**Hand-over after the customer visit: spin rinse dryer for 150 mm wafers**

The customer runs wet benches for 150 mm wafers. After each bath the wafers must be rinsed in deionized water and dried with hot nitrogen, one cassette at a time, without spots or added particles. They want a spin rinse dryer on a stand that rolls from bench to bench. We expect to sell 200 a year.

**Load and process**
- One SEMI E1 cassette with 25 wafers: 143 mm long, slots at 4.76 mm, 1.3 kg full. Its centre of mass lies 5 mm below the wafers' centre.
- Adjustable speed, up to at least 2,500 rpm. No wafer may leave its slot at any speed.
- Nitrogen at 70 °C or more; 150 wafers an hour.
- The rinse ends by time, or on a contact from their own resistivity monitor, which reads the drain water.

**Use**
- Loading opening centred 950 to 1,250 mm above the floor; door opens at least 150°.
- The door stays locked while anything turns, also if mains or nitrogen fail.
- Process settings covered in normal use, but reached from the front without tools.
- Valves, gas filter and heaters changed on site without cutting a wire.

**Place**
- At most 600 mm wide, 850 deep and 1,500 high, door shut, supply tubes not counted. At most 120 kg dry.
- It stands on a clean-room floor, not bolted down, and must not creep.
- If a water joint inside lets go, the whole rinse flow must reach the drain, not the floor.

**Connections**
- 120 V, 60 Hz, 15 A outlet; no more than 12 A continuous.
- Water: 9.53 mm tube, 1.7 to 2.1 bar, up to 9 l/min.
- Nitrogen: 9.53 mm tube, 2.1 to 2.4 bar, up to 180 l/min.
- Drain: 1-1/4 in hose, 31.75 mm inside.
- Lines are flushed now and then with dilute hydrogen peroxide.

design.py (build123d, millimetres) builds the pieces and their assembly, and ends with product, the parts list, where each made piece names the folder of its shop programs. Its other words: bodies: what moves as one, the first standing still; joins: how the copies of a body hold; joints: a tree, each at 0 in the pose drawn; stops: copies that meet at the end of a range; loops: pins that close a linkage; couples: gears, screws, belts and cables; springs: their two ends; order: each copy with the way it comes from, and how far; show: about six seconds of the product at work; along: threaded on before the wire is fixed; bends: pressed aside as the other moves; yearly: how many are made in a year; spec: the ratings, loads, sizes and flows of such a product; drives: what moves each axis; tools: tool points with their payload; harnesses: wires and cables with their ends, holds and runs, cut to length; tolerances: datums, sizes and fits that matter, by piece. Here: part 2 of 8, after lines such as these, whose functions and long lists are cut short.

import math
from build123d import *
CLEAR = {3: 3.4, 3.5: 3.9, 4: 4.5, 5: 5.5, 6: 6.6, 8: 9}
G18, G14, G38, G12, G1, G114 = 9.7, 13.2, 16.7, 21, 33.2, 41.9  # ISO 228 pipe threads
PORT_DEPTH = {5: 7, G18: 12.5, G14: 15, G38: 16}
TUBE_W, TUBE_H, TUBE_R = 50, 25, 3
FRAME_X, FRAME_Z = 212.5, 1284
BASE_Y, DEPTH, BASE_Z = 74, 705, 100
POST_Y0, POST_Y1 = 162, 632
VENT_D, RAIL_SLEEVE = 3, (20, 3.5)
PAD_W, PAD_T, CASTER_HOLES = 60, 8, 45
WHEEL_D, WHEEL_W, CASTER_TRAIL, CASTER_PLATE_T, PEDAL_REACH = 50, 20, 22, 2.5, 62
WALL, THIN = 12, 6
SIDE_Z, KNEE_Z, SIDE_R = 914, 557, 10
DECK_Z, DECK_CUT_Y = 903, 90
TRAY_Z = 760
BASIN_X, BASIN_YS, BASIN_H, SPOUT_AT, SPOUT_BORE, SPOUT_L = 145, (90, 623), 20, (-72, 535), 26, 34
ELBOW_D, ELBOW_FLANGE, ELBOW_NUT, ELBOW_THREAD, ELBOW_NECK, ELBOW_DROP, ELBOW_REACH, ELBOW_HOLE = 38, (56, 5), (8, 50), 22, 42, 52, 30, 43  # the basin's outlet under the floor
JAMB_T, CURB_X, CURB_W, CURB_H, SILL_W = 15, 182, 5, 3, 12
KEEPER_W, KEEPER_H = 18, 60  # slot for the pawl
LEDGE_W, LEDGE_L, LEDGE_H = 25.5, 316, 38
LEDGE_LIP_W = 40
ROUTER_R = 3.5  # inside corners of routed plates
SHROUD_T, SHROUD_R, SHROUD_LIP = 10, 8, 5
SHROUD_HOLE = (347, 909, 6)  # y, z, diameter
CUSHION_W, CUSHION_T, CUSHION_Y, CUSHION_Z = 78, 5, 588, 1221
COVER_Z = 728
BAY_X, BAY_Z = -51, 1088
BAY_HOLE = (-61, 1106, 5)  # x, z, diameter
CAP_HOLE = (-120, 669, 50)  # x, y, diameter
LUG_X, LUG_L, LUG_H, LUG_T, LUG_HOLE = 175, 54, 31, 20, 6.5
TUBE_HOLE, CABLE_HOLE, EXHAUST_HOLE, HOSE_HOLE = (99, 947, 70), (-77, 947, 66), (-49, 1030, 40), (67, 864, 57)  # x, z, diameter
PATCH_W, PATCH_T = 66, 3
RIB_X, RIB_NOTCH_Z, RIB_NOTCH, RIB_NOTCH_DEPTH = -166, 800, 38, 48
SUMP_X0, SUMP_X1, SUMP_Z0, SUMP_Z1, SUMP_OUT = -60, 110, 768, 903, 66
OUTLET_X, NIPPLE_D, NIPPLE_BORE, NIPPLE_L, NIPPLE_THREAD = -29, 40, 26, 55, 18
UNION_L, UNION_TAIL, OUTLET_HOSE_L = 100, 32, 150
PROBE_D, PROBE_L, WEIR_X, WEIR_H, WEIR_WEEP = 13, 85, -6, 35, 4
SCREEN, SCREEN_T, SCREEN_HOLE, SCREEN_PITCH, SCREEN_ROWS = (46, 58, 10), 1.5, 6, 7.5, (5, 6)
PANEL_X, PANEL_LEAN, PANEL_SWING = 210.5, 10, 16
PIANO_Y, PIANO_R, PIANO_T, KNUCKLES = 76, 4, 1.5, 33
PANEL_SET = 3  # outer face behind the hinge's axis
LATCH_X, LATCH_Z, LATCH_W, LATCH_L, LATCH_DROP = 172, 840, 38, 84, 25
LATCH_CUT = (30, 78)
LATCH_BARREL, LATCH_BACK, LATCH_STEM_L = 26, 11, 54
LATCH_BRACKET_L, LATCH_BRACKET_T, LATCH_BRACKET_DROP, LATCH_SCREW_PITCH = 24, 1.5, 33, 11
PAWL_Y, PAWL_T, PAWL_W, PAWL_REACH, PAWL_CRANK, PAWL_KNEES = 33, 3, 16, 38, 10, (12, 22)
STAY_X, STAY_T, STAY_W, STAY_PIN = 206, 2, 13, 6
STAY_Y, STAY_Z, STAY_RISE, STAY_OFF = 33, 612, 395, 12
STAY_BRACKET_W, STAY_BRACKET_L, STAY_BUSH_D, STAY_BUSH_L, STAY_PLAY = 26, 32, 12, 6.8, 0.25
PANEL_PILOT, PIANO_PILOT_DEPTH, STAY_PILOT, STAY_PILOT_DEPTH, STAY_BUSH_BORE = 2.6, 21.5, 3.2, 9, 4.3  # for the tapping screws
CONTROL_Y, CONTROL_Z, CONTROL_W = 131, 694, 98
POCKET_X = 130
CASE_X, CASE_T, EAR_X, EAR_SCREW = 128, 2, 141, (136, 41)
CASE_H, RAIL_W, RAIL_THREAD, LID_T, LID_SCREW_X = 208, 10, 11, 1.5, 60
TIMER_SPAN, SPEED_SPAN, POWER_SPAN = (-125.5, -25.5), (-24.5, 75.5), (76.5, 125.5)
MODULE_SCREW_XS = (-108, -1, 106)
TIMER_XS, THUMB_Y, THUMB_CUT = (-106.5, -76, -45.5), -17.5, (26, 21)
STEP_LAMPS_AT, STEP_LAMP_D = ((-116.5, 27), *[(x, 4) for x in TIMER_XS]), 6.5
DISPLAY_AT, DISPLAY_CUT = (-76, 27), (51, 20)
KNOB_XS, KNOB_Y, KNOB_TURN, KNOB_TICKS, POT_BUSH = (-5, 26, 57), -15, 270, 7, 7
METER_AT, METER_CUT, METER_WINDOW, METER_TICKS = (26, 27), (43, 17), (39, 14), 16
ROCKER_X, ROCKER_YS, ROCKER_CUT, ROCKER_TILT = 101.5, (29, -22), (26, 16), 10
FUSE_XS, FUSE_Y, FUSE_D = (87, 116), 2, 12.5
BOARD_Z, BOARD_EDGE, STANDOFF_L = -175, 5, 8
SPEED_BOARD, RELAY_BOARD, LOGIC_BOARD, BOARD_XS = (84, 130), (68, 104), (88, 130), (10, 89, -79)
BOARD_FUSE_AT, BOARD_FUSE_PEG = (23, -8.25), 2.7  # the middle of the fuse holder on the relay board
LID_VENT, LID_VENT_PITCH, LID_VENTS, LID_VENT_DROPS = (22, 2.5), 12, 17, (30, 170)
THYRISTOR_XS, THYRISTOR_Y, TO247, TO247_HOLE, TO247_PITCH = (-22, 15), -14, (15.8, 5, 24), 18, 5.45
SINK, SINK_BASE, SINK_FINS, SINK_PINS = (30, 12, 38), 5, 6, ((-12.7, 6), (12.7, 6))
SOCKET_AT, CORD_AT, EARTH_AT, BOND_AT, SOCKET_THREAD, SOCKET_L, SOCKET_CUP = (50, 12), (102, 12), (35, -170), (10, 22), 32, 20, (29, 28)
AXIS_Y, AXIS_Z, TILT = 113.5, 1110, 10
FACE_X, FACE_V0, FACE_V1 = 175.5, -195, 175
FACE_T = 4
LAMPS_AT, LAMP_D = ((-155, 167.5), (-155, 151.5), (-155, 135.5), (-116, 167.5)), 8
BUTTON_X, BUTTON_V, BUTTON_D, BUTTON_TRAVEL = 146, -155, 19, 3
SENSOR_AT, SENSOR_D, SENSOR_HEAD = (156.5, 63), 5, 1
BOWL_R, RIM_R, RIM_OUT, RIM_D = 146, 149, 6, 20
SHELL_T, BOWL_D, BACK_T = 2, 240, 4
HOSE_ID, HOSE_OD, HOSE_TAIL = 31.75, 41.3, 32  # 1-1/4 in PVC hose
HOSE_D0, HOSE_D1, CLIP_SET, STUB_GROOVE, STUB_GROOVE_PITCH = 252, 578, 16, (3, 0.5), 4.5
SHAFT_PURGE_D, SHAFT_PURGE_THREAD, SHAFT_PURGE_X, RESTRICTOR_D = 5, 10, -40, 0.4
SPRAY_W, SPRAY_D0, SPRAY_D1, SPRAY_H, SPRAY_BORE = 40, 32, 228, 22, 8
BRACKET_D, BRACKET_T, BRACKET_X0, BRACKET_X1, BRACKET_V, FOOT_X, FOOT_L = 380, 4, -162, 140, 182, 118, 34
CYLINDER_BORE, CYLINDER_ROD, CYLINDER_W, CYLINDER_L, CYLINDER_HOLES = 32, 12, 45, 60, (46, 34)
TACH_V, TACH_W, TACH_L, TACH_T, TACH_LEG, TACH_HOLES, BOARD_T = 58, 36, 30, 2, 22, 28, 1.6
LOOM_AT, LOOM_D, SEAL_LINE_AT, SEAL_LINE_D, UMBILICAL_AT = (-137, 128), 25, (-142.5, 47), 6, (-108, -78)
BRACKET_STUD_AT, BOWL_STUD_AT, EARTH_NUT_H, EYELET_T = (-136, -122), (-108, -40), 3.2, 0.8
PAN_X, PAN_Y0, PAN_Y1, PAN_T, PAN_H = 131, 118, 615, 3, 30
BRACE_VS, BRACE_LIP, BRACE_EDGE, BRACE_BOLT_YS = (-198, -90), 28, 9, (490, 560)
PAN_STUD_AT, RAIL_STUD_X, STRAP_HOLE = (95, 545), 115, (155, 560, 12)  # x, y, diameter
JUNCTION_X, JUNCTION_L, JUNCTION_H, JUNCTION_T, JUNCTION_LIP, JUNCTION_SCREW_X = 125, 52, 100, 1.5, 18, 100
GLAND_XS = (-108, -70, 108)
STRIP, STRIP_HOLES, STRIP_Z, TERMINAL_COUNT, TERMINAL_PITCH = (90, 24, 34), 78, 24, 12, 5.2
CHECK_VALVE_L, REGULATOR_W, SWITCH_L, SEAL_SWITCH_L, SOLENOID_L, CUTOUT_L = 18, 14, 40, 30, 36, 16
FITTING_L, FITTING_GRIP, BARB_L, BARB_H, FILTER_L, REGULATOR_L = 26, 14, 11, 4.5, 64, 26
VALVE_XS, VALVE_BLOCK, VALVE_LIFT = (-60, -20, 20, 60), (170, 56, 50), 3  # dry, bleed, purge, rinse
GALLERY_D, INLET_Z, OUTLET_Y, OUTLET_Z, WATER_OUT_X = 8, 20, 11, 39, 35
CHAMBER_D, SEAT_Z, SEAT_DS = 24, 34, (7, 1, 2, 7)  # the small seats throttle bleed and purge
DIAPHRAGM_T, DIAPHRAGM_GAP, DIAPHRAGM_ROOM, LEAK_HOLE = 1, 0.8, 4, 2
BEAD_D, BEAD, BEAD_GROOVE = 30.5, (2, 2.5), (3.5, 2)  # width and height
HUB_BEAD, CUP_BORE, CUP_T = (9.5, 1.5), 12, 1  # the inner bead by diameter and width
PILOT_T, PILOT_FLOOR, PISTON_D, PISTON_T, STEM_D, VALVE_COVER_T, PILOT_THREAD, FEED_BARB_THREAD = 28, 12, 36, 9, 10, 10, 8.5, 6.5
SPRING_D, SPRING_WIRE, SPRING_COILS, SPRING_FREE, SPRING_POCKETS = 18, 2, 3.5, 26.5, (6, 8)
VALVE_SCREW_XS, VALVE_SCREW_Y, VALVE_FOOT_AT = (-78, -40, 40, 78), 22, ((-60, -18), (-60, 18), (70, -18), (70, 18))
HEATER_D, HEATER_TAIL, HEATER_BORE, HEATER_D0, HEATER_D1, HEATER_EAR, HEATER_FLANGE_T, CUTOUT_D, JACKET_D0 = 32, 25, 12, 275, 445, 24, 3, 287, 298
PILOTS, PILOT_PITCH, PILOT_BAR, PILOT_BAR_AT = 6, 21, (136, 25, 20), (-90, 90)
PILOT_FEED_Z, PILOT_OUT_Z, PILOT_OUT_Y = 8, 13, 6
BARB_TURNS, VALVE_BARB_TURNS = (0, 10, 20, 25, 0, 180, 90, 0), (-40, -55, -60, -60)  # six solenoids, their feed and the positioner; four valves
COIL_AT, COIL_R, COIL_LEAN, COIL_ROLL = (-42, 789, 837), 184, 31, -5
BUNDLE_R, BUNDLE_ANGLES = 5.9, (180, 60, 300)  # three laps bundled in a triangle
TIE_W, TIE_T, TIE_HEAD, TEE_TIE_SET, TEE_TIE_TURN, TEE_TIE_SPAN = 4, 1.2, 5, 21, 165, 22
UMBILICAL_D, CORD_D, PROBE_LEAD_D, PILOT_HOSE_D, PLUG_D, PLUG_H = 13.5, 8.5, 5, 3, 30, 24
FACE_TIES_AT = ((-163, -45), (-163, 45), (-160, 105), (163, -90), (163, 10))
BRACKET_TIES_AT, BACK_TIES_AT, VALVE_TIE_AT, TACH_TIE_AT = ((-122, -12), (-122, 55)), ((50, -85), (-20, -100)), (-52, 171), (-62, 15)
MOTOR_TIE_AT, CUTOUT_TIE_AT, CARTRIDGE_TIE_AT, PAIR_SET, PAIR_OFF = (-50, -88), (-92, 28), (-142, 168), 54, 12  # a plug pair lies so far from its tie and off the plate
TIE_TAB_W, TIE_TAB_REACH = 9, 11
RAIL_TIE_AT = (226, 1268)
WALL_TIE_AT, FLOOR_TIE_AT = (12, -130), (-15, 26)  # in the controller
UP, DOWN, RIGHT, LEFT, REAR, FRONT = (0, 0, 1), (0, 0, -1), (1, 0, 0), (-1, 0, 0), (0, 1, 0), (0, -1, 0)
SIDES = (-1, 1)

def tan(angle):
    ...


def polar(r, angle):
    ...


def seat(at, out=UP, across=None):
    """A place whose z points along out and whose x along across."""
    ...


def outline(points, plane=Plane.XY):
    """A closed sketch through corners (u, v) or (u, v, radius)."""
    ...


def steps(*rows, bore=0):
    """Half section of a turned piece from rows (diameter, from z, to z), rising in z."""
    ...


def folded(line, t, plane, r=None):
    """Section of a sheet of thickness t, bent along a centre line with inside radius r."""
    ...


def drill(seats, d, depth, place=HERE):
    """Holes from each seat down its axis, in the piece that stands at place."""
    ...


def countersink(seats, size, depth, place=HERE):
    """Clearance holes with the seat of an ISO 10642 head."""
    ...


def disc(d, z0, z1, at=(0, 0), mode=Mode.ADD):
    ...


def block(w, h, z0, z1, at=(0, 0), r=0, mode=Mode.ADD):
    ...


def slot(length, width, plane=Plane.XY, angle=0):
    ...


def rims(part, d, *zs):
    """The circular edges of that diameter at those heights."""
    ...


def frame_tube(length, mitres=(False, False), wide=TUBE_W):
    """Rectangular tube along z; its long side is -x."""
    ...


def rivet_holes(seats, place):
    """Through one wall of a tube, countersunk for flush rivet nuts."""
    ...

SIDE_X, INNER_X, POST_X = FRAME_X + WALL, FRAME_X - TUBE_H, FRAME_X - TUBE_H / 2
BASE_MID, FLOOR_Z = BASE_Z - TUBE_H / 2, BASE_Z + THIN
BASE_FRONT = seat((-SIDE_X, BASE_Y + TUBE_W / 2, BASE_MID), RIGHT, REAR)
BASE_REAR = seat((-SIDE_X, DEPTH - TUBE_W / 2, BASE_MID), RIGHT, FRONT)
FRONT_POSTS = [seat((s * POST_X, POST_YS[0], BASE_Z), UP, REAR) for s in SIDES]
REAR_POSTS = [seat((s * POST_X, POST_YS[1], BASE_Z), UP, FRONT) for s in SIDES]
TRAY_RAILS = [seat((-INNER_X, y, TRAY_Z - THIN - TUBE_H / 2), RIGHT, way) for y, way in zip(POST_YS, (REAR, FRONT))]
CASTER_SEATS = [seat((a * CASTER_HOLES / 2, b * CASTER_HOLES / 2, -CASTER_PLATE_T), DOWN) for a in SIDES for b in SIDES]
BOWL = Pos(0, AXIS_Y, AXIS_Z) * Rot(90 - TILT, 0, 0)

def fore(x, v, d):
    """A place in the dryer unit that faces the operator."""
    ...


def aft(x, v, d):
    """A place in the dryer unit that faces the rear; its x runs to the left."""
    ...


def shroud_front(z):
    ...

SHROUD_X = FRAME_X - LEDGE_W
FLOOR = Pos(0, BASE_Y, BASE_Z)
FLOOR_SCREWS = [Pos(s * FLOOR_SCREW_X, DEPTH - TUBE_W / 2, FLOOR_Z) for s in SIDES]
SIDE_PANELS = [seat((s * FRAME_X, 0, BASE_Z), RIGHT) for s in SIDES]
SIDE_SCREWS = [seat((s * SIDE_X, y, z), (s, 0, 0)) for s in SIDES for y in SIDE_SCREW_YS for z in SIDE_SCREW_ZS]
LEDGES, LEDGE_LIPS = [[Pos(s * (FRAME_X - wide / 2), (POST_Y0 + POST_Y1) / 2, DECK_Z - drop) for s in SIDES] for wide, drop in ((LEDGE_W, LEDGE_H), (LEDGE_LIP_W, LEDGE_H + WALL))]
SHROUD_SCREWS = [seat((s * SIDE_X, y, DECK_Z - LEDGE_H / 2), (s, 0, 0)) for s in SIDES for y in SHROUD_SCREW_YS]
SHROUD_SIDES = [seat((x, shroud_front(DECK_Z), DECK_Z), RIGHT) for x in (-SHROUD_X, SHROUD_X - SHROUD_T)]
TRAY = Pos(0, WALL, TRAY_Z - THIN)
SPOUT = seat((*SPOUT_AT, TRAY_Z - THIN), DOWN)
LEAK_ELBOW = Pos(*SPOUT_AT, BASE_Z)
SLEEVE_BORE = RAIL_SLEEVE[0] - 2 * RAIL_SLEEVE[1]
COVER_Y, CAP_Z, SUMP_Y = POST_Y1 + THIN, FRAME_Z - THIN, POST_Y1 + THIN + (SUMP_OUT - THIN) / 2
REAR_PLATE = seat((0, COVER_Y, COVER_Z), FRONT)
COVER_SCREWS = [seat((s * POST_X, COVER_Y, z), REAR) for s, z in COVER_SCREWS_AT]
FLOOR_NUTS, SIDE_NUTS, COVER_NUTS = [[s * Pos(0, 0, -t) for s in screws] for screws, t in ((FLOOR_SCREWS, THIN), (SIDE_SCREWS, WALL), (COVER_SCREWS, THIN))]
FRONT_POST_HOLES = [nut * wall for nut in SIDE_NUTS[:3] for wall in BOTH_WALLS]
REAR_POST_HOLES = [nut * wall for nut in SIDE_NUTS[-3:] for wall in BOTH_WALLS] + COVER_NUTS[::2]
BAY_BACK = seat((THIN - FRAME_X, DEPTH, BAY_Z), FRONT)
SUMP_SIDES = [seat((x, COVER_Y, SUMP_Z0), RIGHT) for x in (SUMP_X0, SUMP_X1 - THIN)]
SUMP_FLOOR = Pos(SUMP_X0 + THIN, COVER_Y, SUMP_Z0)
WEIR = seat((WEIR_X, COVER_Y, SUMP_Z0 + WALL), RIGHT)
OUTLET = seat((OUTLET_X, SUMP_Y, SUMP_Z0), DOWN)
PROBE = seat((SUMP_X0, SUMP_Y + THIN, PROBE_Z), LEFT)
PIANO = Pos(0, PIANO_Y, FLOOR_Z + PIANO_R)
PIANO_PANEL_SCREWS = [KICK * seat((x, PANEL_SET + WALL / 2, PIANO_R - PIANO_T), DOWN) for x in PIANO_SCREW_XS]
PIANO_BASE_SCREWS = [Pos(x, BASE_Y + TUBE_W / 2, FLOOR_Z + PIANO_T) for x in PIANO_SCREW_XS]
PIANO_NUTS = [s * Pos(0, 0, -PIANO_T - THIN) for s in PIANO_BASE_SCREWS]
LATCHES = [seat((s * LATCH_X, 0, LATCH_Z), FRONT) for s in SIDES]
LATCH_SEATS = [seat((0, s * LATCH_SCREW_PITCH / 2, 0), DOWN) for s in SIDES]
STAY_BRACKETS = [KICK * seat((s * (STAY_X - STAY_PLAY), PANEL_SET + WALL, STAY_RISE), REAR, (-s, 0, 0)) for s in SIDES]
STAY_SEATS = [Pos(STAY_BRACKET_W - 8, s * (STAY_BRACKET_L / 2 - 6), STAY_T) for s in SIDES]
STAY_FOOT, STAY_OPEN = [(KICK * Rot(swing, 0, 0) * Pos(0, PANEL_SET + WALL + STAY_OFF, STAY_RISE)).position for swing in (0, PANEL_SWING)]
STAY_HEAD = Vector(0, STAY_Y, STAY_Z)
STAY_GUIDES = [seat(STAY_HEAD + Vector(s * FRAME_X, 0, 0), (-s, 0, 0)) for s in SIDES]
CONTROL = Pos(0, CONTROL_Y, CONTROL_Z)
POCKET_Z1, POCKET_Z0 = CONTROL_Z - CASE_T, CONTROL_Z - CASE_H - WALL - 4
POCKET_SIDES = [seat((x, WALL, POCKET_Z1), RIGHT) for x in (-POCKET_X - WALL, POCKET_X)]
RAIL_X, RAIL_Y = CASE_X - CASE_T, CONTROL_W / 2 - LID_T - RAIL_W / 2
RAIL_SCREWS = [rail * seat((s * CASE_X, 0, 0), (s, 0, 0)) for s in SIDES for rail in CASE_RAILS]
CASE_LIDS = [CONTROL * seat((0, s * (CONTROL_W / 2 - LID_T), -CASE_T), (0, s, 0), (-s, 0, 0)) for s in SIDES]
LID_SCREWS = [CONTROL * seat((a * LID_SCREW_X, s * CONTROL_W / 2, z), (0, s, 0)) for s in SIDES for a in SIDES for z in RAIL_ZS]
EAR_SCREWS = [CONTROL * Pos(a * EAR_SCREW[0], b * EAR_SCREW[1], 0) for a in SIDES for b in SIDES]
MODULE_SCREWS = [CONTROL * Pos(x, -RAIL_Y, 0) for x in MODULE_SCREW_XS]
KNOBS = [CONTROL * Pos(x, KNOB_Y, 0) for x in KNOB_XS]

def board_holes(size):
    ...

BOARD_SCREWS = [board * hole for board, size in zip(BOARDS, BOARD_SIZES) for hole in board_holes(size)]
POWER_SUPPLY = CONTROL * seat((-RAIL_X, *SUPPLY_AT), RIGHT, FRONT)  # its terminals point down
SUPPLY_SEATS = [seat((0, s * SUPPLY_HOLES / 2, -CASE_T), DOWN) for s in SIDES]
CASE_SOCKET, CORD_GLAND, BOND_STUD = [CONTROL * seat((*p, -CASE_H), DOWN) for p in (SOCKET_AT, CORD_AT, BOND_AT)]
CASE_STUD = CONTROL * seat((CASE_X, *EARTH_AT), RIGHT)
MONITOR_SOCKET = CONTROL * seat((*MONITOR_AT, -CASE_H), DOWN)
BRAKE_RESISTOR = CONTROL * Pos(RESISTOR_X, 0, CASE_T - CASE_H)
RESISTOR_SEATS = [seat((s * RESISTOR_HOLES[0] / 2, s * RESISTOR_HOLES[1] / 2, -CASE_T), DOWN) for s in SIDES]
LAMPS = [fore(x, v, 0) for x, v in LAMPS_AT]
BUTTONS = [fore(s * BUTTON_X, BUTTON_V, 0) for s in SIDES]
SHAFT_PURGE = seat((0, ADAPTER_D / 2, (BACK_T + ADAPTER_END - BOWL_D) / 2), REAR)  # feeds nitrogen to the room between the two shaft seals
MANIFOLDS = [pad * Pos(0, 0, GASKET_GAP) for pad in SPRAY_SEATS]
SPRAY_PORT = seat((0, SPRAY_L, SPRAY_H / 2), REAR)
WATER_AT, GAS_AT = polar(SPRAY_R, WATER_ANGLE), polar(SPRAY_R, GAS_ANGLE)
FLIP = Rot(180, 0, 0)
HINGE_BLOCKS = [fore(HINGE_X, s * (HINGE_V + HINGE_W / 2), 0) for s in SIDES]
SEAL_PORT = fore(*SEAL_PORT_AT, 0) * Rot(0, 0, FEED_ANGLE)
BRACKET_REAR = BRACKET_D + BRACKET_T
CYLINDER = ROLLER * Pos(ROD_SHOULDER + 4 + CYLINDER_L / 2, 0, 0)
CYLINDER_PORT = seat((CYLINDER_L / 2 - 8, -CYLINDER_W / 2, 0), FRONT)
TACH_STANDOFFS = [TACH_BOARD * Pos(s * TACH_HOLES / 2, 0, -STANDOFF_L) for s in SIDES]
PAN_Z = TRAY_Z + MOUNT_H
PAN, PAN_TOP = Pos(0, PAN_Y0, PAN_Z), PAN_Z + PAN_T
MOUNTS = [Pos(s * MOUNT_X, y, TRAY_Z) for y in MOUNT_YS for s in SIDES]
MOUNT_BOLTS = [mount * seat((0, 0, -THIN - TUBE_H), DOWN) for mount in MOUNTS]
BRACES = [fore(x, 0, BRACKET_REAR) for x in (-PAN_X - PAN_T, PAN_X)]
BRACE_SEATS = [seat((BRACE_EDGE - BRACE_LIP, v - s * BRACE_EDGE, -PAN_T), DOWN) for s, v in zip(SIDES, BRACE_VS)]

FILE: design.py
LIP_BOLTS = [brace * s for brace in BRACES for s in BRACE_SEATS]
BRACE_BOLTS = [seat((s * (PAN_X + PAN_T), y, PAN_Z + PAN_H - BRACE_EDGE), (s, 0, 0)) for s in SIDES for y in BRACE_BOLT_YS]
JUNCTION = Pos(0, PAN_Y0, PAN_TOP)
JUNCTION_FEET = [seat((s * JUNCTION_SCREW_X, PAN_Y0 + JUNCTION_L / 2, PAN_Z), DOWN) for s in SIDES]
JUNCTION_SCREWS = [JUNCTION * seat((s * JUNCTION_SCREW_X, 0, JUNCTION_H - JUNCTION_LIP + 6), FRONT) for s in SIDES]
GLANDS = [JUNCTION * Pos(x, JUNCTION_L / 2, JUNCTION_H) for x in GLAND_XS]
TERMINALS = JUNCTION * seat((0, JUNCTION_L - JUNCTION_T, STRIP_Z), FRONT)
STRIP_SEATS = [seat((s * STRIP_HOLES / 2, 0, -JUNCTION_T), DOWN) for s in SIDES]
BRACKET_STUD, BOWL_STUD = aft(*BRACKET_STUD_AT, BRACKET_REAR), aft(*BOWL_STUD_AT, BOWL_D + BACK_T)
UNIT_SOCKET = aft(*UMBILICAL_AT, BRACKET_REAR)
STANDOFFS = TACH_STANDOFFS + [screw * Pos(0, 0, -BOARD_T - STANDOFF_L) for screw in BOARD_SCREWS]
PAN_STUD, RAIL_STUD = seat((*PAN_STUD_AT, PAN_Z), DOWN), seat((RAIL_STUD_X, POST_Y1 - TUBE_W, TRAY_Z - THIN - TUBE_H / 2), FRONT)
EARTH_STUDS = [CASE_STUD, BRACKET_STUD, BOND_STUD, PAN_STUD]
EARTH_FACES = [stud * FLIP * Pos(0, 0, t) for stud, t in zip(EARTH_STUDS, (CASE_T, BRACKET_T, CASE_T, PAN_T))] + [stud * Pos(0, 0, 0.8) for stud in (RAIL_STUD, BOWL_STUD)]

VALVES = fore(WATER_AT[0] - WATER_OUT_X, WATER_AT[1] - OUTLET_Y, BRACKET_REAR) * FLIP  # x to the right, y down, z to the rear
VALVE_L, VALVE_W, VALVE_H = VALVE_BLOCK
VALVE_TOP = VALVE_H + PILOT_T + VALVE_COVER_T
POPPET_L, PISTON_L = VALVE_H - SEAT_Z, PILOT_T - VALVE_LIFT
STEM_RING_Z, PISTON_RING_Z = (DIAPHRAGM_ROOM + PILOT_FLOOR - VALVE_LIFT) / 2, PISTON_L - PISTON_T / 2
POPPET_BACK = POPPET_L - CUP_T - BEAD_GROOVE[1]  # above the seat
SPRING_L = sum(SPRING_POCKETS) + VALVE_LIFT
POPPETS, PISTONS = [[VALVES * Pos(x, 0, z) for x in VALVE_XS] for z in (SEAT_Z, VALVE_H)]
VALVE_SPRINGS = [piston * Pos(0, 0, PISTON_L - SPRING_POCKETS[0]) for piston in PISTONS]
VALVE_SCREWS_AT = [(x, s * VALVE_SCREW_Y) for x in VALVE_SCREW_XS for s in SIDES]
VALVE_FEET = [seat((*p, -BRACKET_T), DOWN) for p in VALVE_FOOT_AT]
GAS_IN, WATER_IN = [seat((x, VALVE_W / 2, INLET_Z), REAR) for x in VALVE_XS[2:]]
GAS_OUT, PILOT_OUT = seat((-VALVE_L / 2, -OUTLET_Y, OUTLET_Z), LEFT), seat((-VALVE_L / 2, 0, INLET_Z), LEFT)
WATER_OUT, WATER_PLUG = seat((WATER_OUT_X, -OUTLET_Y, 0), DOWN), seat((VALVE_L / 2, -OUTLET_Y, OUTLET_Z), RIGHT)
SWITCH_PORTS = [seat((0, -VALVE_W / 2, INLET_Z), FRONT), seat((VALVE_XS[0], -VALVE_W / 2, OUTLET_Z), FRONT)]
PURGE_OUT = seat((SHAFT_PURGE_X, VALVE_W / 2, INLET_Z), REAR)
PASSAGES = (  # port, its thread and that one's depth, the bore behind it and its depth
    (PILOT_OUT, G18, PORT_DEPTH[G18], GALLERY_D, VALVE_L / 2 + VALVE_XS[2] + 5),
    (GAS_OUT, G14, PORT_DEPTH[G14] - 1, GALLERY_D, VALVE_L / 2 + VALVE_XS[1] + 10),
    (WATER_PLUG, G18, PORT_DEPTH[G18], GALLERY_D, VALVE_L / 2 - VALVE_XS[2] + 10),
    *[(port, G14, PORT_DEPTH[G14], GALLERY_D - 0.5, depth) for port, depth in ((GAS_IN, VALVE_W / 2), (WATER_IN, VALVE_W / 2 + 5), (WATER_OUT, OUTLET_Z))],
    *[(port, G18, 10, 3, VALVE_W / 2 - 1) for port in (*SWITCH_PORTS, PURGE_OUT)])
PILOT_PORTS, LEAK_PORTS = [[seat((x, VALVE_W / 2, z), REAR) for x in VALVE_XS] for z in (PILOT_FLOOR + 2, DIAPHRAGM_ROOM / 2)]
HEATER = aft(*GAS_AT, HEATER_D0)
HEATER_NOSE = HEATER_D0 - SPRAY_D1 - FITTING_L + FITTING_GRIP
HEATER_INLET = BOWL * seat((GAS_AT[0] + HEATER_TAIL / 2 - 3.5, GAS_AT[1], -BRACKET_REAR - OUTLET_Z), RIGHT)
HEATER_INLET_L = ((VALVES * GAS_OUT).position - HEATER_INLET.position).length - FITTING_L + FITTING_GRIP
HEATER_SCREWS = [aft(GAS_AT[0], GAS_AT[1] + s * HEATER_EAR, BRACKET_REAR + HEATER_FLANGE_T) for s in SIDES]
CUTOUT = HEATER * seat((HEATER_D / 2 - 1, 0, CUTOUT_D - HEATER_D0), RIGHT)
PILOT_MANIFOLD = aft(*PILOT_BAR_AT, BRACKET_REAR)
PILOT_XS = [(k - (PILOTS - 1) / 2) * PILOT_PITCH for k in range(PILOTS)]
PILOT_OUTLETS = [seat((x, -PILOT_BAR[1] / 2, PILOT_OUT_Z), FRONT) for x in PILOT_XS]
PILOT_FEED, PILOT_PLUG = seat((0, PILOT_BAR[1] / 2, PILOT_FEED_Z), REAR), seat((PILOT_BAR[0] / 2, 0, PILOT_FEED_Z), RIGHT)
PILOT_FEET = [seat((s * 2 * PILOT_PITCH, 7, -BRACKET_T), DOWN) for s in SIDES]
PILOT_GALLERY = (4.2, PILOT_BAR[0] / 2 + PILOT_XS[-1] + 4)
FITTINGS = [manifold * SPRAY_PORT for manifold in MANIFOLDS] + [VALVES * port for port in (WATER_OUT, GAS_OUT, WATER_IN, GAS_IN * Pos(0, 0, FILTER_L))]
SOLENOIDS = [PILOT_MANIFOLD * Pos(x, 0, PILOT_BAR[2]) for x in PILOT_XS]


def aimed(port, turn):
    """An elbow in a port that faces up or down, turned so far from the rear toward the right."""
    return seat(port.position, Plane(port).z_dir, Plane(BOWL * Rot(0, 180 - turn, 0)).z_dir)


REGULATOR, GAUGE_PORT = PILOT_MANIFOLD * PILOT_OUTLETS[-1], seat((0, REGULATOR_W / 2, REGULATOR_L / 2), REAR)
PILOT_LINE_PORTS = [*[PILOT_MANIFOLD * s for s in PILOT_OUTLETS[:-1]], REGULATOR * Pos(0, 0, REGULATOR_L), PILOT_MANIFOLD * PILOT_FEED, CYLINDER * CYLINDER_PORT]
BARBS = [aimed(port, turn) for port, turn in zip(PILOT_LINE_PORTS, BARB_TURNS)]
TAPER = Pos(0, 0, 1)  # a taper thread R1/8 seals before its hexagon seats, so that an elbow can be aimed
CHECK_VALVE = VALVES * PILOT_OUT * TAPER
FEED_PORTS = [CHECK_VALVE * Pos(0, 0, CHECK_VALVE_L), *[aimed(VALVES * Pos(0, 0, VALVE_H) * port, turn) for port, turn in zip(PILOT_PORTS, VALVE_BARB_TURNS)]]
PURGE_CONNECTOR = aft(0, 0, BOWL_D) * SHAFT_PURGE * TAPER
FEED_BARBS, RESTRICTOR = [port * TAPER for port in FEED_PORTS], aimed(VALVES * PURGE_OUT, 180) * TAPER
PURGE_LINE_AT = tuple((BOWL.inverse() * RESTRICTOR * Pos(0, 0, BARB_H)).position)[:2]
TIE_MOUNTS = [aft(x, v, FACE_T) for x, v in FACE_TIES_AT] + [fore(x, v, BRACKET_D) for x, v in BRACKET_TIES_AT] + [aft(x, v, BOWL_D + BACK_T) * Rot(0, 0, 90) for x, v in BACK_TIES_AT]
TIE_MOUNTS += [aft(*VALVE_TIE_AT, BRACKET_REAR) * Rot(0, 0, 90), CONTROL * seat((RAIL_X, *WALL_TIE_AT), LEFT), CONTROL * Pos(*FLOOR_TIE_AT, CASE_T - CASE_H) * Rot(0, 0, 90),
               fore(*TACH_TIE_AT, BRACKET_D), CYLINDER * Pos(0, 0, CYLINDER_W / 2), seat((-FRAME_X, *RAIL_TIE_AT), LEFT),
               fore(*MOTOR_TIE_AT, BRACKET_D) * Rot(0, 0, 90), fore(*CUTOUT_TIE_AT, BRACKET_D), aft(*CARTRIDGE_TIE_AT, BRACKET_REAR) * Rot(0, 0, 90)]
TIE_TABS_AT = [(x, VALVE_SCREW_Y) for x in VALVE_SCREW_XS[:2]]
TIE_TABS = [VALVES * Pos(x, y - TIE_TAB_REACH, VALVE_TOP) * Rot(0, 0, 90) for x, y in TIE_TABS_AT]

COIL = Pos(COIL_AT) * Rot(0, -COIL_ROLL, 0) * Rot(90 + COIL_LEAN, 0, 0)
BUNDLE = [polar(BUNDLE_R, a) for a in BUNDLE_ANGLES]  # outward and along the coil's axis


def coiled(lap, angle, sag=0):
    return (COIL * Pos(*polar(COIL_R + BUNDLE[lap][0], angle), BUNDLE[lap][1])).position - Vector(0, 0, sag)


GAS_TUBE = VALVES * GAS_IN * Pos(0, 0, FILTER_L + FITTING_L - FITTING_GRIP)
WATER_TUBE = VALVES * WATER_IN * Pos(0, 0, FITTING_L - FITTING_GRIP)
WATER_END = seat(coiled(1, 325, 135), (coiled(1, 325, 135) - coiled(1, 310, 143)).normalized())
TEE = seat((124, 740, 858), Vector(-0.15, 0.55, -0.8).normalized()) * Rot(0, 0, 75)
TEE_TIE = TEE * Pos(0, 0, TEE_TIE_SET) * Rot(0, 0, TEE_TIE_TURN)  # x runs from the gas tube to the water tube
MAINS_PLUG, PROBE_PLUG = seat((45, 440, FLOOR_Z + PLUG_H / 2), FRONT), seat((-190, 660, 505), DOWN)


# ---------------------------------------------------------------- frame

def make_base_side():
    with BuildPart() as p:
        frame_tube(DEPTH - BASE_Y, (True, True))
    return p.part


def make_base_front():
    with BuildPart() as p:
        frame_tube(2 * SIDE_X, (True, True))
        rivet_holes(PIANO_NUTS, BASE_FRONT)
    return p.part


def make_base_rear():
    with BuildPart() as p:
        frame_tube(2 * SIDE_X, (True, True))
        rivet_holes(FLOOR_NUTS, BASE_REAR)
    return p.part


def make_front_upright():
    with BuildPart() as p:
        frame_tube(FRAME_Z - BASE_Z, (False, True))
        rivet_holes(FRONT_POST_HOLES, FRONT_POSTS[0])
    return p.part


def make_rear_upright():
    with BuildPart() as p:
        frame_tube(FRAME_Z - BASE_Z, (False, True))
        rivet_holes(REAR_POST_HOLES, REAR_POSTS[1])
    return p.part


def make_top_rail():
    with BuildPart() as p:
        frame_tube(POST_Y1 - POST_Y0, (True, True))
    return p.part


def make_tray_rail():
    with BuildPart() as p:
        frame_tube(2 * INNER_X)
        drill(MOUNT_BOLTS[:2], RAIL_SLEEVE[0] + 0.2, TUBE_H, TRAY_RAILS[0])
    return p.part


def make_rail_sleeve():  # keeps the mount's bolt from crushing the rail; its wide bore lets the faceplate be centred in the shroud
    with BuildPart() as p:
        revolve(steps((RAIL_SLEEVE[0], 0, TUBE_H), bore=SLEEVE_BORE), Axis.Z)
    return p.part


def make_frame_tie():
    with BuildPart() as p:
        frame_tube(2 * INNER_X, wide=TUBE_H)
        drill([seat((0, -TUBE_H / 2, INNER_X), FRONT)], VENT_D, TUBE_H / 2)
    return p.part


def make_caster_pad():
    with BuildPart() as p:
        block(PAD_W, PAD_W, 0, PAD_T, r=4)
        drill(CASTER_SEATS, 6, CASTER_PLATE_T + PAD_T)
    return p.part


# ---------------------------------------------------------------- cabinet and shroud

def tee_plate(wide_to, length):
    """A plate of the cabinet's inner width that narrows to pass between the uprights."""
    half = [(FRAME_X, 0), (FRAME_X, wide_to), (SHROUD_X, wide_to, ROUTER_R), (SHROUD_X, length)]
    return outline(half + [(-x, *rest) for x, *rest in half[::-1]])


def make_floor():
    with BuildPart() as p:
        extrude(tee_plate(POST_Y0 - BASE_Y - ROUTER_R, DEPTH - BASE_Y), amount=THIN)
        countersink(FLOOR_SCREWS, 5, THIN, FLOOR)
        drill(PIANO_BASE_SCREWS, CLEAR[5], WALL, FLOOR)
        drill([LEAK_ELBOW * FLIP], ELBOW_HOLE, THIN, FLOOR)
    return p.part


def make_right_side():
    with BuildPart() as p:
        extrude(outline([(BASE_Y, 0), (DEPTH, 0), (DEPTH, SIDE_Z - BASE_Z), (0, SIDE_Z - BASE_Z, SIDE_R), (0, KNEE_Z - BASE_Z)]), amount=WALL)
        countersink(SIDE_SCREWS[6:] + SHROUD_SCREWS[2:], 5, WALL, SIDE_PANELS[1])
        drill(STAY_GUIDES[1:], STAY_PILOT, STAY_PILOT_DEPTH, SIDE_PANELS[1])
    return p.part


def make_left_side():
    right = make_right_side()
    with BuildPart() as p:
        mirror(right, Plane.XY)
    return p.part


def make_ledge():
    with BuildPart() as p:
        block(LEDGE_W, LEDGE_L, 0, LEDGE_H)
        drill(SHROUD_SCREWS[:2], CLEAR[5], WALL + LEDGE_W, LEDGES[0])
    return p.part


def make_ledge_lip():  # the shroud stands on it while its screws are out
    with BuildPart() as p:
        block(LEDGE_LIP_W, LEDGE_L, 0, WALL)
    return p.part


def make_tray():
    with BuildPart() as p:
        extrude(tee_plate(POST_Y0 - WALL - ROUTER_R, POST_Y1 - WALL - 1), amount=THIN)
        drill(MOUNTS, SLEEVE_BORE, THIN, TRAY)
        drill([SPOUT], SPOUT_BORE, THIN, TRAY)
        drill([Pos(*STRAP_HOLE[:2], TRAY_Z)], STRAP_HOLE[2], THIN, TRAY)
    return p.part


def make_curb():
    with BuildPart() as p:
        Box(CURB_W, POST_Y1 - WALL - 1, CURB_H, align=(Align.CENTER, Align.MIN, Align.MIN))
    return p.part


def make_basin_side():  # with the ends it keeps a leak under the plumbing, away from the controller
    with BuildPart() as p:
        block(THIN, BASIN_YS[1] - BASIN_YS[0] - THIN, 0, BASIN_H)
    return p.part


def make_basin_end():
    with BuildPart() as p:
        block(THIN, 2 * BASIN_X + THIN, 0, BASIN_H)
    return p.part


def hose_grooves(middle):
    """A clip squeezes the hose into these three."""
    wide, deep = STUB_GROOVE
    for z in (middle + k * STUB_GROOVE_PITCH for k in (-1, 0, 1)):
        revolve(steps((HOSE_TAIL, z - wide / 2, z + wide / 2), bore=HOSE_TAIL - 2 * deep), Axis.Z, mode=Mode.SUBTRACT)


def make_basin_spout():  # its hose leads a leak through the cabinet and out under the floor
    with BuildPart() as p:
        revolve(steps((HOSE_TAIL, 0, SPOUT_L), bore=SPOUT_BORE), Axis.Z)
        chamfer(rims(p, HOSE_TAIL, SPOUT_L), 0.8)
        hose_grooves(SPOUT_L - UNION_TAIL + CLIP_SET)
    return p.part


def make_jamb():
    with BuildPart() as p:
        Box(POST_Y0 - WALL - ROUTER_R, DECK_Z - WALL - TRAY_Z, JAMB_T, align=Align.MIN)
        keeper = Plane((PAWL_Y - WALL + KEEPER_W / 2 - 0.1, LATCH_Z - TRAY_Z + KEEPER_H / 2 - (PAWL_W + KEEPER_W) / 2 - 1, 0))
        extrude(slot(KEEPER_H, KEEPER_W, keeper, 90), amount=JAMB_T, mode=Mode.SUBTRACT)
    return p.part


def make_deck():
    arm, inner = POST_Y0 - WALL - 0.5, SHROUD_X - SHROUD_T
    half = [(FRAME_X, 0), (FRAME_X, arm), (inner, arm), (inner, DECK_CUT_Y - WALL, 2 * ROUTER_R)]
    with BuildPart() as p:
        extrude(outline(half + [(-x, *rest) for x, *rest in half[::-1]]), amount=WALL)
    return p.part


def make_sill():
    with BuildPart() as p:
        block(2 * (SHROUD_X - SHROUD_T) - 1, SILL_W, 0, SILL_W)
    return p.part

def make_shroud_side():
    front = shroud_front(DECK_Z)
    step, rear, high = POST_Y0 + THIN - front, POST_Y1 - 1 - front, FRAME_Z - DECK_Z
    with BuildPart() as p:
        extrude(outline([(0, 0), (step, 0, ROUTER_R), (step, -LEDGE_H), (rear, -LEDGE_H), (rear, high), (high * tan(TILT), high)]), amount=SHROUD_T)
        drill(SHROUD_SCREWS[:2], 5, WALL + LEDGE_W + SHROUD_T, SHROUD_SIDES[0])
        drill([seat((-SHROUD_X, *SHROUD_HOLE[:2]), LEFT)], SHROUD_HOLE[2], SHROUD_T, SHROUD_SIDES[0])
    return p.part


def make_shroud_top():
    with BuildPart() as p:
        Box(2 * SHROUD_X, POST_Y1 - 1 - shroud_front(FRAME_Z), SHROUD_T, align=(Align.CENTER, Align.MIN, Align.MIN))
        fillet(p.edges().filter_by(Axis.Y).group_by(Axis.Z)[-1], SHROUD_R)
    return p.part


def make_cushion():
    with BuildPart() as p:
        block(CUSHION_W, CUSHION_W, 0, CUSHION_T, r=1)
    return p.part


# ---------------------------------------------------------------- rear cover and drain box

def make_rear_plate():
    high, bay = CAP_Z - COVER_Z, BAY_Z + THIN - COVER_Z
    notch = [(BAY_X - THIN, high), (BAY_X - THIN, bay, 2 * ROUTER_R), (-INNER_X, bay, 2 * ROUTER_R), (-INNER_X, high)]  # opens into the bay
    with BuildPart() as p:
        extrude(outline([(-FRAME_X, 0), (FRAME_X, 0), (FRAME_X, high), *notch, (-FRAME_X, high)]), amount=THIN)
        for x, z, d in (TUBE_HOLE, CABLE_HOLE, EXHAUST_HOLE, HOSE_HOLE):
            disc(d, 0, THIN, (x, z - COVER_Z), Mode.SUBTRACT)
        countersink(COVER_SCREWS, 5, THIN, REAR_PLATE)
    return p.part


def make_rear_cheek():
    with BuildPart() as p:
        Box(DEPTH - COVER_Y, CAP_Z - COVER_Z, THIN, align=Align.MIN)
    return p.part


def make_rear_cap():
    with BuildPart() as p:
        Box(2 * FRAME_X, DEPTH - POST_Y1, THIN, align=(Align.CENTER, Align.MIN, Align.MIN))
        disc(CAP_HOLE[2], 0, THIN, (CAP_HOLE[0], CAP_HOLE[1] - POST_Y1), Mode.SUBTRACT)
    return p.part


def make_lug():
    with BuildPart() as p:
        Box(LUG_L, LUG_H, LUG_T, align=Align.MIN)
        disc(LUG_HOLE, 0, LUG_T, (LUG_L / 2, LUG_H / 2), Mode.SUBTRACT)
    return p.part


def make_bay_back():
    with BuildPart() as p:
        Box(FRAME_X - THIN + BAY_X, CAP_Z - BAY_Z, THIN, align=Align.MIN)
        drill([seat((BAY_HOLE[0], DEPTH, BAY_HOLE[1]), REAR)], BAY_HOLE[2], THIN, BAY_BACK)
    return p.part


def make_bay_side():
    with BuildPart() as p:
        Box(DEPTH - THIN - COVER_Y, CAP_Z - BAY_Z, THIN, align=Align.MIN)
    return p.part


def make_bay_floor():
    with BuildPart() as p:
        Box(FRAME_X - 2 * THIN + BAY_X, DEPTH - THIN - COVER_Y, THIN, align=Align.MIN)
    return p.part


def make_exhaust_patch():
    with BuildPart() as p:
        block(PATCH_W, PATCH_W, 0, PATCH_T)
        Hole(EXHAUST_HOLE[2] / 2)
    return p.part


def make_rear_rib():
    """Walls off a cable duct under the bay; the probe's lead enters it by the notch."""
    wide = DEPTH - COVER_Y
    with BuildPart() as p:
        Box(wide, BAY_Z - COVER_Z, THIN, align=Align.MIN)
        extrude(slot(2 * RIB_NOTCH_DEPTH, RIB_NOTCH, Plane((wide, RIB_NOTCH_Z - COVER_Z, 0))), amount=THIN, mode=Mode.SUBTRACT)
    return p.part


def make_drain_box_wall():
    with BuildPart() as p:
        Box(SUMP_X1 - SUMP_X0, SUMP_Z1 - SUMP_Z0, THIN, align=Align.MIN)
    return p.part


def make_drain_box_side():
    with BuildPart() as p:
        Box(SUMP_OUT - THIN, SUMP_Z1 - SUMP_Z0, THIN, align=Align.MIN)
    return p.part


def make_probe_wall():
    with BuildPart() as p:
        add(make_drain_box_side())
        drill([PROBE], G12, THIN, SUMP_SIDES[0])
    return p.part


def make_drain_box_floor():
    with BuildPart() as p:
        Box(SUMP_X1 - SUMP_X0 - 2 * THIN, SUMP_OUT - THIN, WALL, align=Align.MIN)
        drill([OUTLET], NIPPLE_D - 6, WALL, SUMP_FLOOR)
    return p.part


def make_weir():  # keeps the probe's tip flooded during the rinse; its cut corner lets the box run dry afterwards
    wide = SUMP_OUT - THIN
    with BuildPart() as p:
        extrude(outline([(WEIR_WEEP, 0), (wide, 0), (wide, WEIR_H), (0, WEIR_H), (0, WEIR_WEEP)]), amount=THIN)
        drill([PROBE], PROBE_D + 0.5, PROBE_L, WEIR)
    return p.part


def make_drain_screen():  # stands on two legs, so that all its holes drain
    wide, long, high = SCREEN
    y, z = (long - SCREEN_T) / 2, high - SCREEN_T / 2
    with BuildPart() as p:
        extrude(folded([(-y, 0), (-y, z), (y, z), (y, 0)], SCREEN_T, Plane.YZ), amount=wide / 2, both=True)
        with Locations((0, 0, high)), GridLocations(SCREEN_PITCH, SCREEN_PITCH, *SCREEN_ROWS):
            Hole(SCREEN_HOLE / 2)
    return p.part


def make_drain_nipple():
    with BuildPart() as p:
        revolve(steps((NIPPLE_D - 6.2, -WALL, 0), (NIPPLE_D, 0, NIPPLE_L), (G1, NIPPLE_L, NIPPLE_L + NIPPLE_THREAD), bore=NIPPLE_BORE), Axis.Z)
        revolve(steps((G1, NIPPLE_L, NIPPLE_L + 4), bore=G1 - 3.2), Axis.Z, mode=Mode.SUBTRACT)  # thread relief
        chamfer(rims(p, G1, NIPPLE_L + NIPPLE_THREAD), 1.7)
        chamfer(rims(p, NIPPLE_D - 6.2, -WALL), 1)
    return p.part


# ---------------------------------------------------------------- front panel

def panel_line(behind):
    """Foot and knee (y, z from the hinge's axis) of a line that runs so far behind the panel's outer face."""
    foot = (Rot(PANEL_LEAN, 0, 0) * Pos(0, PANEL_SET + behind, PIANO_R)).position
    return (foot.Y, foot.Z), (behind - PIANO_Y, foot.Z + (PIANO_Y + foot.Y - behind) / tan(PANEL_LEAN))


def make_front_panel():
    foot, knee = panel_line(WALL / 2)
    with BuildPart() as p:
        extrude(folded([foot, knee, (knee[0], SIDE_Z - PIANO.position.Z)], WALL, Plane.YZ), amount=PANEL_X, both=True)
        with BuildSketch(*[Plane(PIANO.inverse() * latch * Pos(0, -LATCH_DROP, 0)) for latch in LATCHES]):
            RectangleRounded(*LATCH_CUT, ROUTER_R)
        extrude(amount=-WALL, mode=Mode.SUBTRACT)
        drill(PIANO_PANEL_SCREWS, PANEL_PILOT, PIANO_T + PIANO_PILOT_DEPTH, PIANO)
        drill([bracket * s for bracket in STAY_BRACKETS for s in STAY_SEATS], PANEL_PILOT, STAY_T + STAY_PILOT_DEPTH, PIANO)
    return p.part


def make_pocket_side():
    knee = PIANO.position.Z + panel_line(WALL)[1][1] - POCKET_Z1
    rear, low = CONTROL_Y + CONTROL_W / 2 - WALL, POCKET_Z0 - POCKET_Z1
    with BuildPart() as p:
        extrude(outline([(0, 0), (0, knee, WALL), ((knee - low) * tan(PANEL_LEAN), low), (rear, low), (rear, 0)]), amount=WALL)
        drill(EAR_SCREWS[2:], 4, 17, POCKET_SIDES[1])
    return p.part


def make_pocket_top():
    with BuildPart() as p:
        Box(2 * POCKET_X, CONTROL_Y - CONTROL_W / 2 - WALL - 3, WALL, align=(Align.CENTER, Align.MIN, Align.MIN))
    return p.part


def make_pocket_strap():
    with BuildPart() as p:
        block(2 * POCKET_X, LEDGE_H, 0, WALL)
    return p.part


def make_latch_bracket():
    """Straddles the cut-out; its screws draw the latch against the panel."""
    x = (LATCH_CUT[0] + LATCH_BRACKET_T) / 2 + 1.5
    half = [(x, LATCH_BACK), (x, LATCH_BRACKET_T / 2)]
    with BuildPart() as p:
        extrude(folded(half + [(-x, z) for x, z in half[::-1]], LATCH_BRACKET_T, Plane.XZ), amount=LATCH_BRACKET_L / 2, both=True)
        drill(LATCH_SEATS, CLEAR[4], LATCH_BRACKET_T)
    return p.part


def make_pawl():
    hub, tip = PAWL_T / 2, PAWL_CRANK + PAWL_T / 2
    with BuildPart() as p:
        extrude(folded([(-PAWL_W / 2, hub), (PAWL_KNEES[0], hub), (PAWL_KNEES[1], tip), (PAWL_REACH, tip)], PAWL_T, Plane.XZ), amount=PAWL_W / 2, both=True)
        fillet(p.edges().filter_by(Axis.Z), 5)
        with BuildSketch():  # keyed by the two flats of the latch's M8 stem
            Circle(4.1)
            Rectangle(6.2, 10, mode=Mode.INTERSECT)
        extrude(amount=PAWL_T, mode=Mode.SUBTRACT)
    return p.part


def make_stay():
    near, far = STAY_W, (STAY_HEAD - STAY_OPEN).length - STAY_PLAY / 2
    wide = STAY_PIN + STAY_PLAY
    with BuildPart() as p:
        extrude(slot(far + STAY_W, STAY_W, Plane((far / 2, 0, 0))), amount=STAY_T)
        extrude(slot(far - near + wide, wide, Plane(((near + far) / 2, 0, 0))), amount=STAY_T, mode=Mode.SUBTRACT)
        Hole(wide / 2)
    return p.part


def make_stay_bracket():
    with BuildPart() as p:
        extrude(folded([(STAY_BRACKET_W, STAY_T / 2), (STAY_T / 2, STAY_T / 2), (STAY_T / 2, STAY_OFF + 8)], STAY_T, Plane.XZ), amount=STAY_BRACKET_L / 2, both=True)
        drill(STAY_SEATS, CLEAR[3.5], STAY_T)
        drill([seat((0, 0, STAY_OFF), LEFT)], 5.1, STAY_T)
    return p.part


def make_stay_bush():
    """The stay's slot runs on its neck."""
    flange = FRAME_X - STAY_X - STAY_T - STAY_PLAY
    with BuildPart() as p:
        revolve(steps((STAY_BUSH_D, 0, flange), (STAY_PIN, flange, STAY_BUSH_L), bore=STAY_BUSH_BORE), Axis.Z)
        chamfer(rims(p, STAY_BUSH_D, flange), 0.5)
    return p.part


# ---------------------------------------------------------------- controller

def make_controller_case():
    half = [(EAR_X, -CASE_T / 2), (CASE_X - CASE_T / 2, -CASE_T / 2), (CASE_X - CASE_T / 2, CASE_T / 2 - CASE_H)]
    with BuildPart() as p:
        extrude(folded(half + [(-x, z) for x, z in half[::-1]], CASE_T, Plane.XZ), amount=CONTROL_W / 2, both=True)
        drill(EAR_SCREWS, CLEAR[4], CASE_T, CONTROL)
        countersink(RAIL_SCREWS + [POWER_SUPPLY * s for s in SUPPLY_SEATS], 3, CASE_T, CONTROL)
        for place, d in ((CASE_SOCKET, SOCKET_THREAD + 0.3), (CORD_GLAND, 16.2), (CASE_STUD, 4), (BOND_STUD, 4), (MONITOR_SOCKET, 8.2)):
            drill([place], d, CASE_T, CONTROL)
        drill([BRAKE_RESISTOR * s for s in RESISTOR_SEATS], CLEAR[4], CASE_T, CONTROL)
    return p.part


def make_case_rail():
    with BuildPart() as p:
        Box(2 * RAIL_X, RAIL_W, RAIL_W)
        drill([seat((s * RAIL_X, 0, 0), (s, 0, 0)) for s in SIDES], 3, RAIL_THREAD)
        drill([seat((s * LID_SCREW_X, RAIL_W / 2, 0), REAR) for s in SIDES], 3, RAIL_W)
        drill([Pos(x, 0, RAIL_W / 2) for x in MODULE_SCREW_XS], 3, RAIL_W)
    return p.part


def case_lid(lid):
    high = CASE_H - 2 * CASE_T - 0.5
    block(2 * RAIL_X - 1, high, 0, LID_T, (0, -high / 2), r=3)
    drill(LID_SCREWS[4 * lid:4 * lid + 4], CLEAR[3], LID_T, CASE_LIDS[lid])


def make_front_lid():  # carries the boards, and has no opening that water could enter
    with BuildPart() as p:
        case_lid(0)
        drill(BOARD_SCREWS, 4.2, BOARD_T + STANDOFF_L, CASE_LIDS[0])
    return p.part


def make_rear_lid():
    with BuildPart() as p:
        case_lid(1)
        with BuildSketch(), Locations(*[(0, -drop) for drop in LID_VENT_DROPS]), GridLocations(LID_VENT_PITCH, 0, LID_VENTS, 1):
            SlotOverall(*LID_VENT, rotation=90)
        extrude(amount=LID_T, mode=Mode.SUBTRACT)
    return p.part


def bare_board(size):
    block(*size, 0, BOARD_T, r=2)
    drill(board_holes(size), 3.2, BOARD_T)


def make_speed_board():  # thyristor bridge and brake relay
    with BuildPart() as p:
        bare_board(SPEED_BOARD)
        with Locations(*[(x, THYRISTOR_Y) for x in THYRISTOR_XS]):
            with GridLocations(TO247_PITCH, 0, 3, 1):
                Hole(0.75)
            with Locations(*SINK_PINS):
                Hole(1.25)
    return p.part


def make_relay_board():  # heater relays and the run relay
    with BuildPart() as p:
        bare_board(RELAY_BOARD)
        drill([Pos(*BOARD_FUSE_AT, BOARD_T)], BOARD_FUSE_PEG, BOARD_T)
    return p.part


def make_logic_board():  # timers, speed loop, drivers for lamps and solenoids
    with BuildPart() as p:
        bare_board(LOGIC_BOARD)
    return p.part


def module_panel(span):
    block(span[1] - span[0], CONTROL_W, -CASE_T, 0, (sum(span) / 2, 0), r=1)
    drill(MODULE_SCREWS, CLEAR[3], CASE_T, CONTROL)


def make_timer_panel():
    with BuildPart() as p:
        module_panel(TIMER_SPAN)
        block(*DISPLAY_CUT, -CASE_T, 0, DISPLAY_AT, mode=Mode.SUBTRACT)
        for x in TIMER_XS:
            block(*THUMB_CUT, -CASE_T, 0, (x, THUMB_Y), mode=Mode.SUBTRACT)
        drill([Pos(at) for at in STEP_LAMPS_AT], STEP_LAMP_D, CASE_T)
    return p.part


def make_speed_panel():
    with BuildPart() as p:
        module_panel(SPEED_SPAN)
        block(*METER_CUT, -CASE_T, 0, METER_AT, mode=Mode.SUBTRACT)
        drill(KNOBS, POT_BUSH + 0.2, CASE_T, CONTROL)
        with BuildSketch(), Locations(*[(x, KNOB_Y) for x in KNOB_XS]), PolarLocations(12.5, KNOB_TICKS, 90 - KNOB_TURN / 2, KNOB_TURN, endpoint=True):
            Rectangle(4, 0.2)
        extrude(amount=-0.3, mode=Mode.SUBTRACT)
    return p.part


def make_power_panel():
    with BuildPart() as p:
        module_panel(POWER_SPAN)
        for y in ROCKER_YS:
            block(*ROCKER_CUT, -CASE_T, 0, (ROCKER_X, y), mode=Mode.SUBTRACT)
        drill([Pos(x, FUSE_Y) for x in FUSE_XS], FUSE_D, CASE_T)
    return p.part


# ---------------------------------------------------------------- bowl

def make_faceplate():
    with BuildPart() as p:
        block(2 * FACE_X, FACE_V1 - FACE_V0, -FACE_T, 0, (0, (FACE_V0 + FACE_V1) / 2), r=2)
        Hole(RIM_R + 0.1)
        drill(LAMPS, LAMP_D, FACE_T, BOWL)
        drill(BUTTONS, BUTTON_D + 0.3, FACE_T, BOWL)
        drill(HINGE_BLOCKS, CLEAR[5], FACE_T, BOWL)
        drill([fore(*SENSOR_AT, 0)], SENSOR_D + 0.2, FACE_T, BOWL)
        drill([SEAL_PORT], 5, FACE_T, BOWL)
    return p.part


def make_bowl_rim():
    with BuildPart() as p:
        revolve(steps((2 * RIM_R, -RIM_D, RIM_OUT), bore=2 * BOWL_R), Axis.Z)
        chamfer(rims(p, 2 * BOWL_R, RIM_OUT) + rims(p, 2 * RIM_R, RIM_OUT), 0.8)
    return p.part
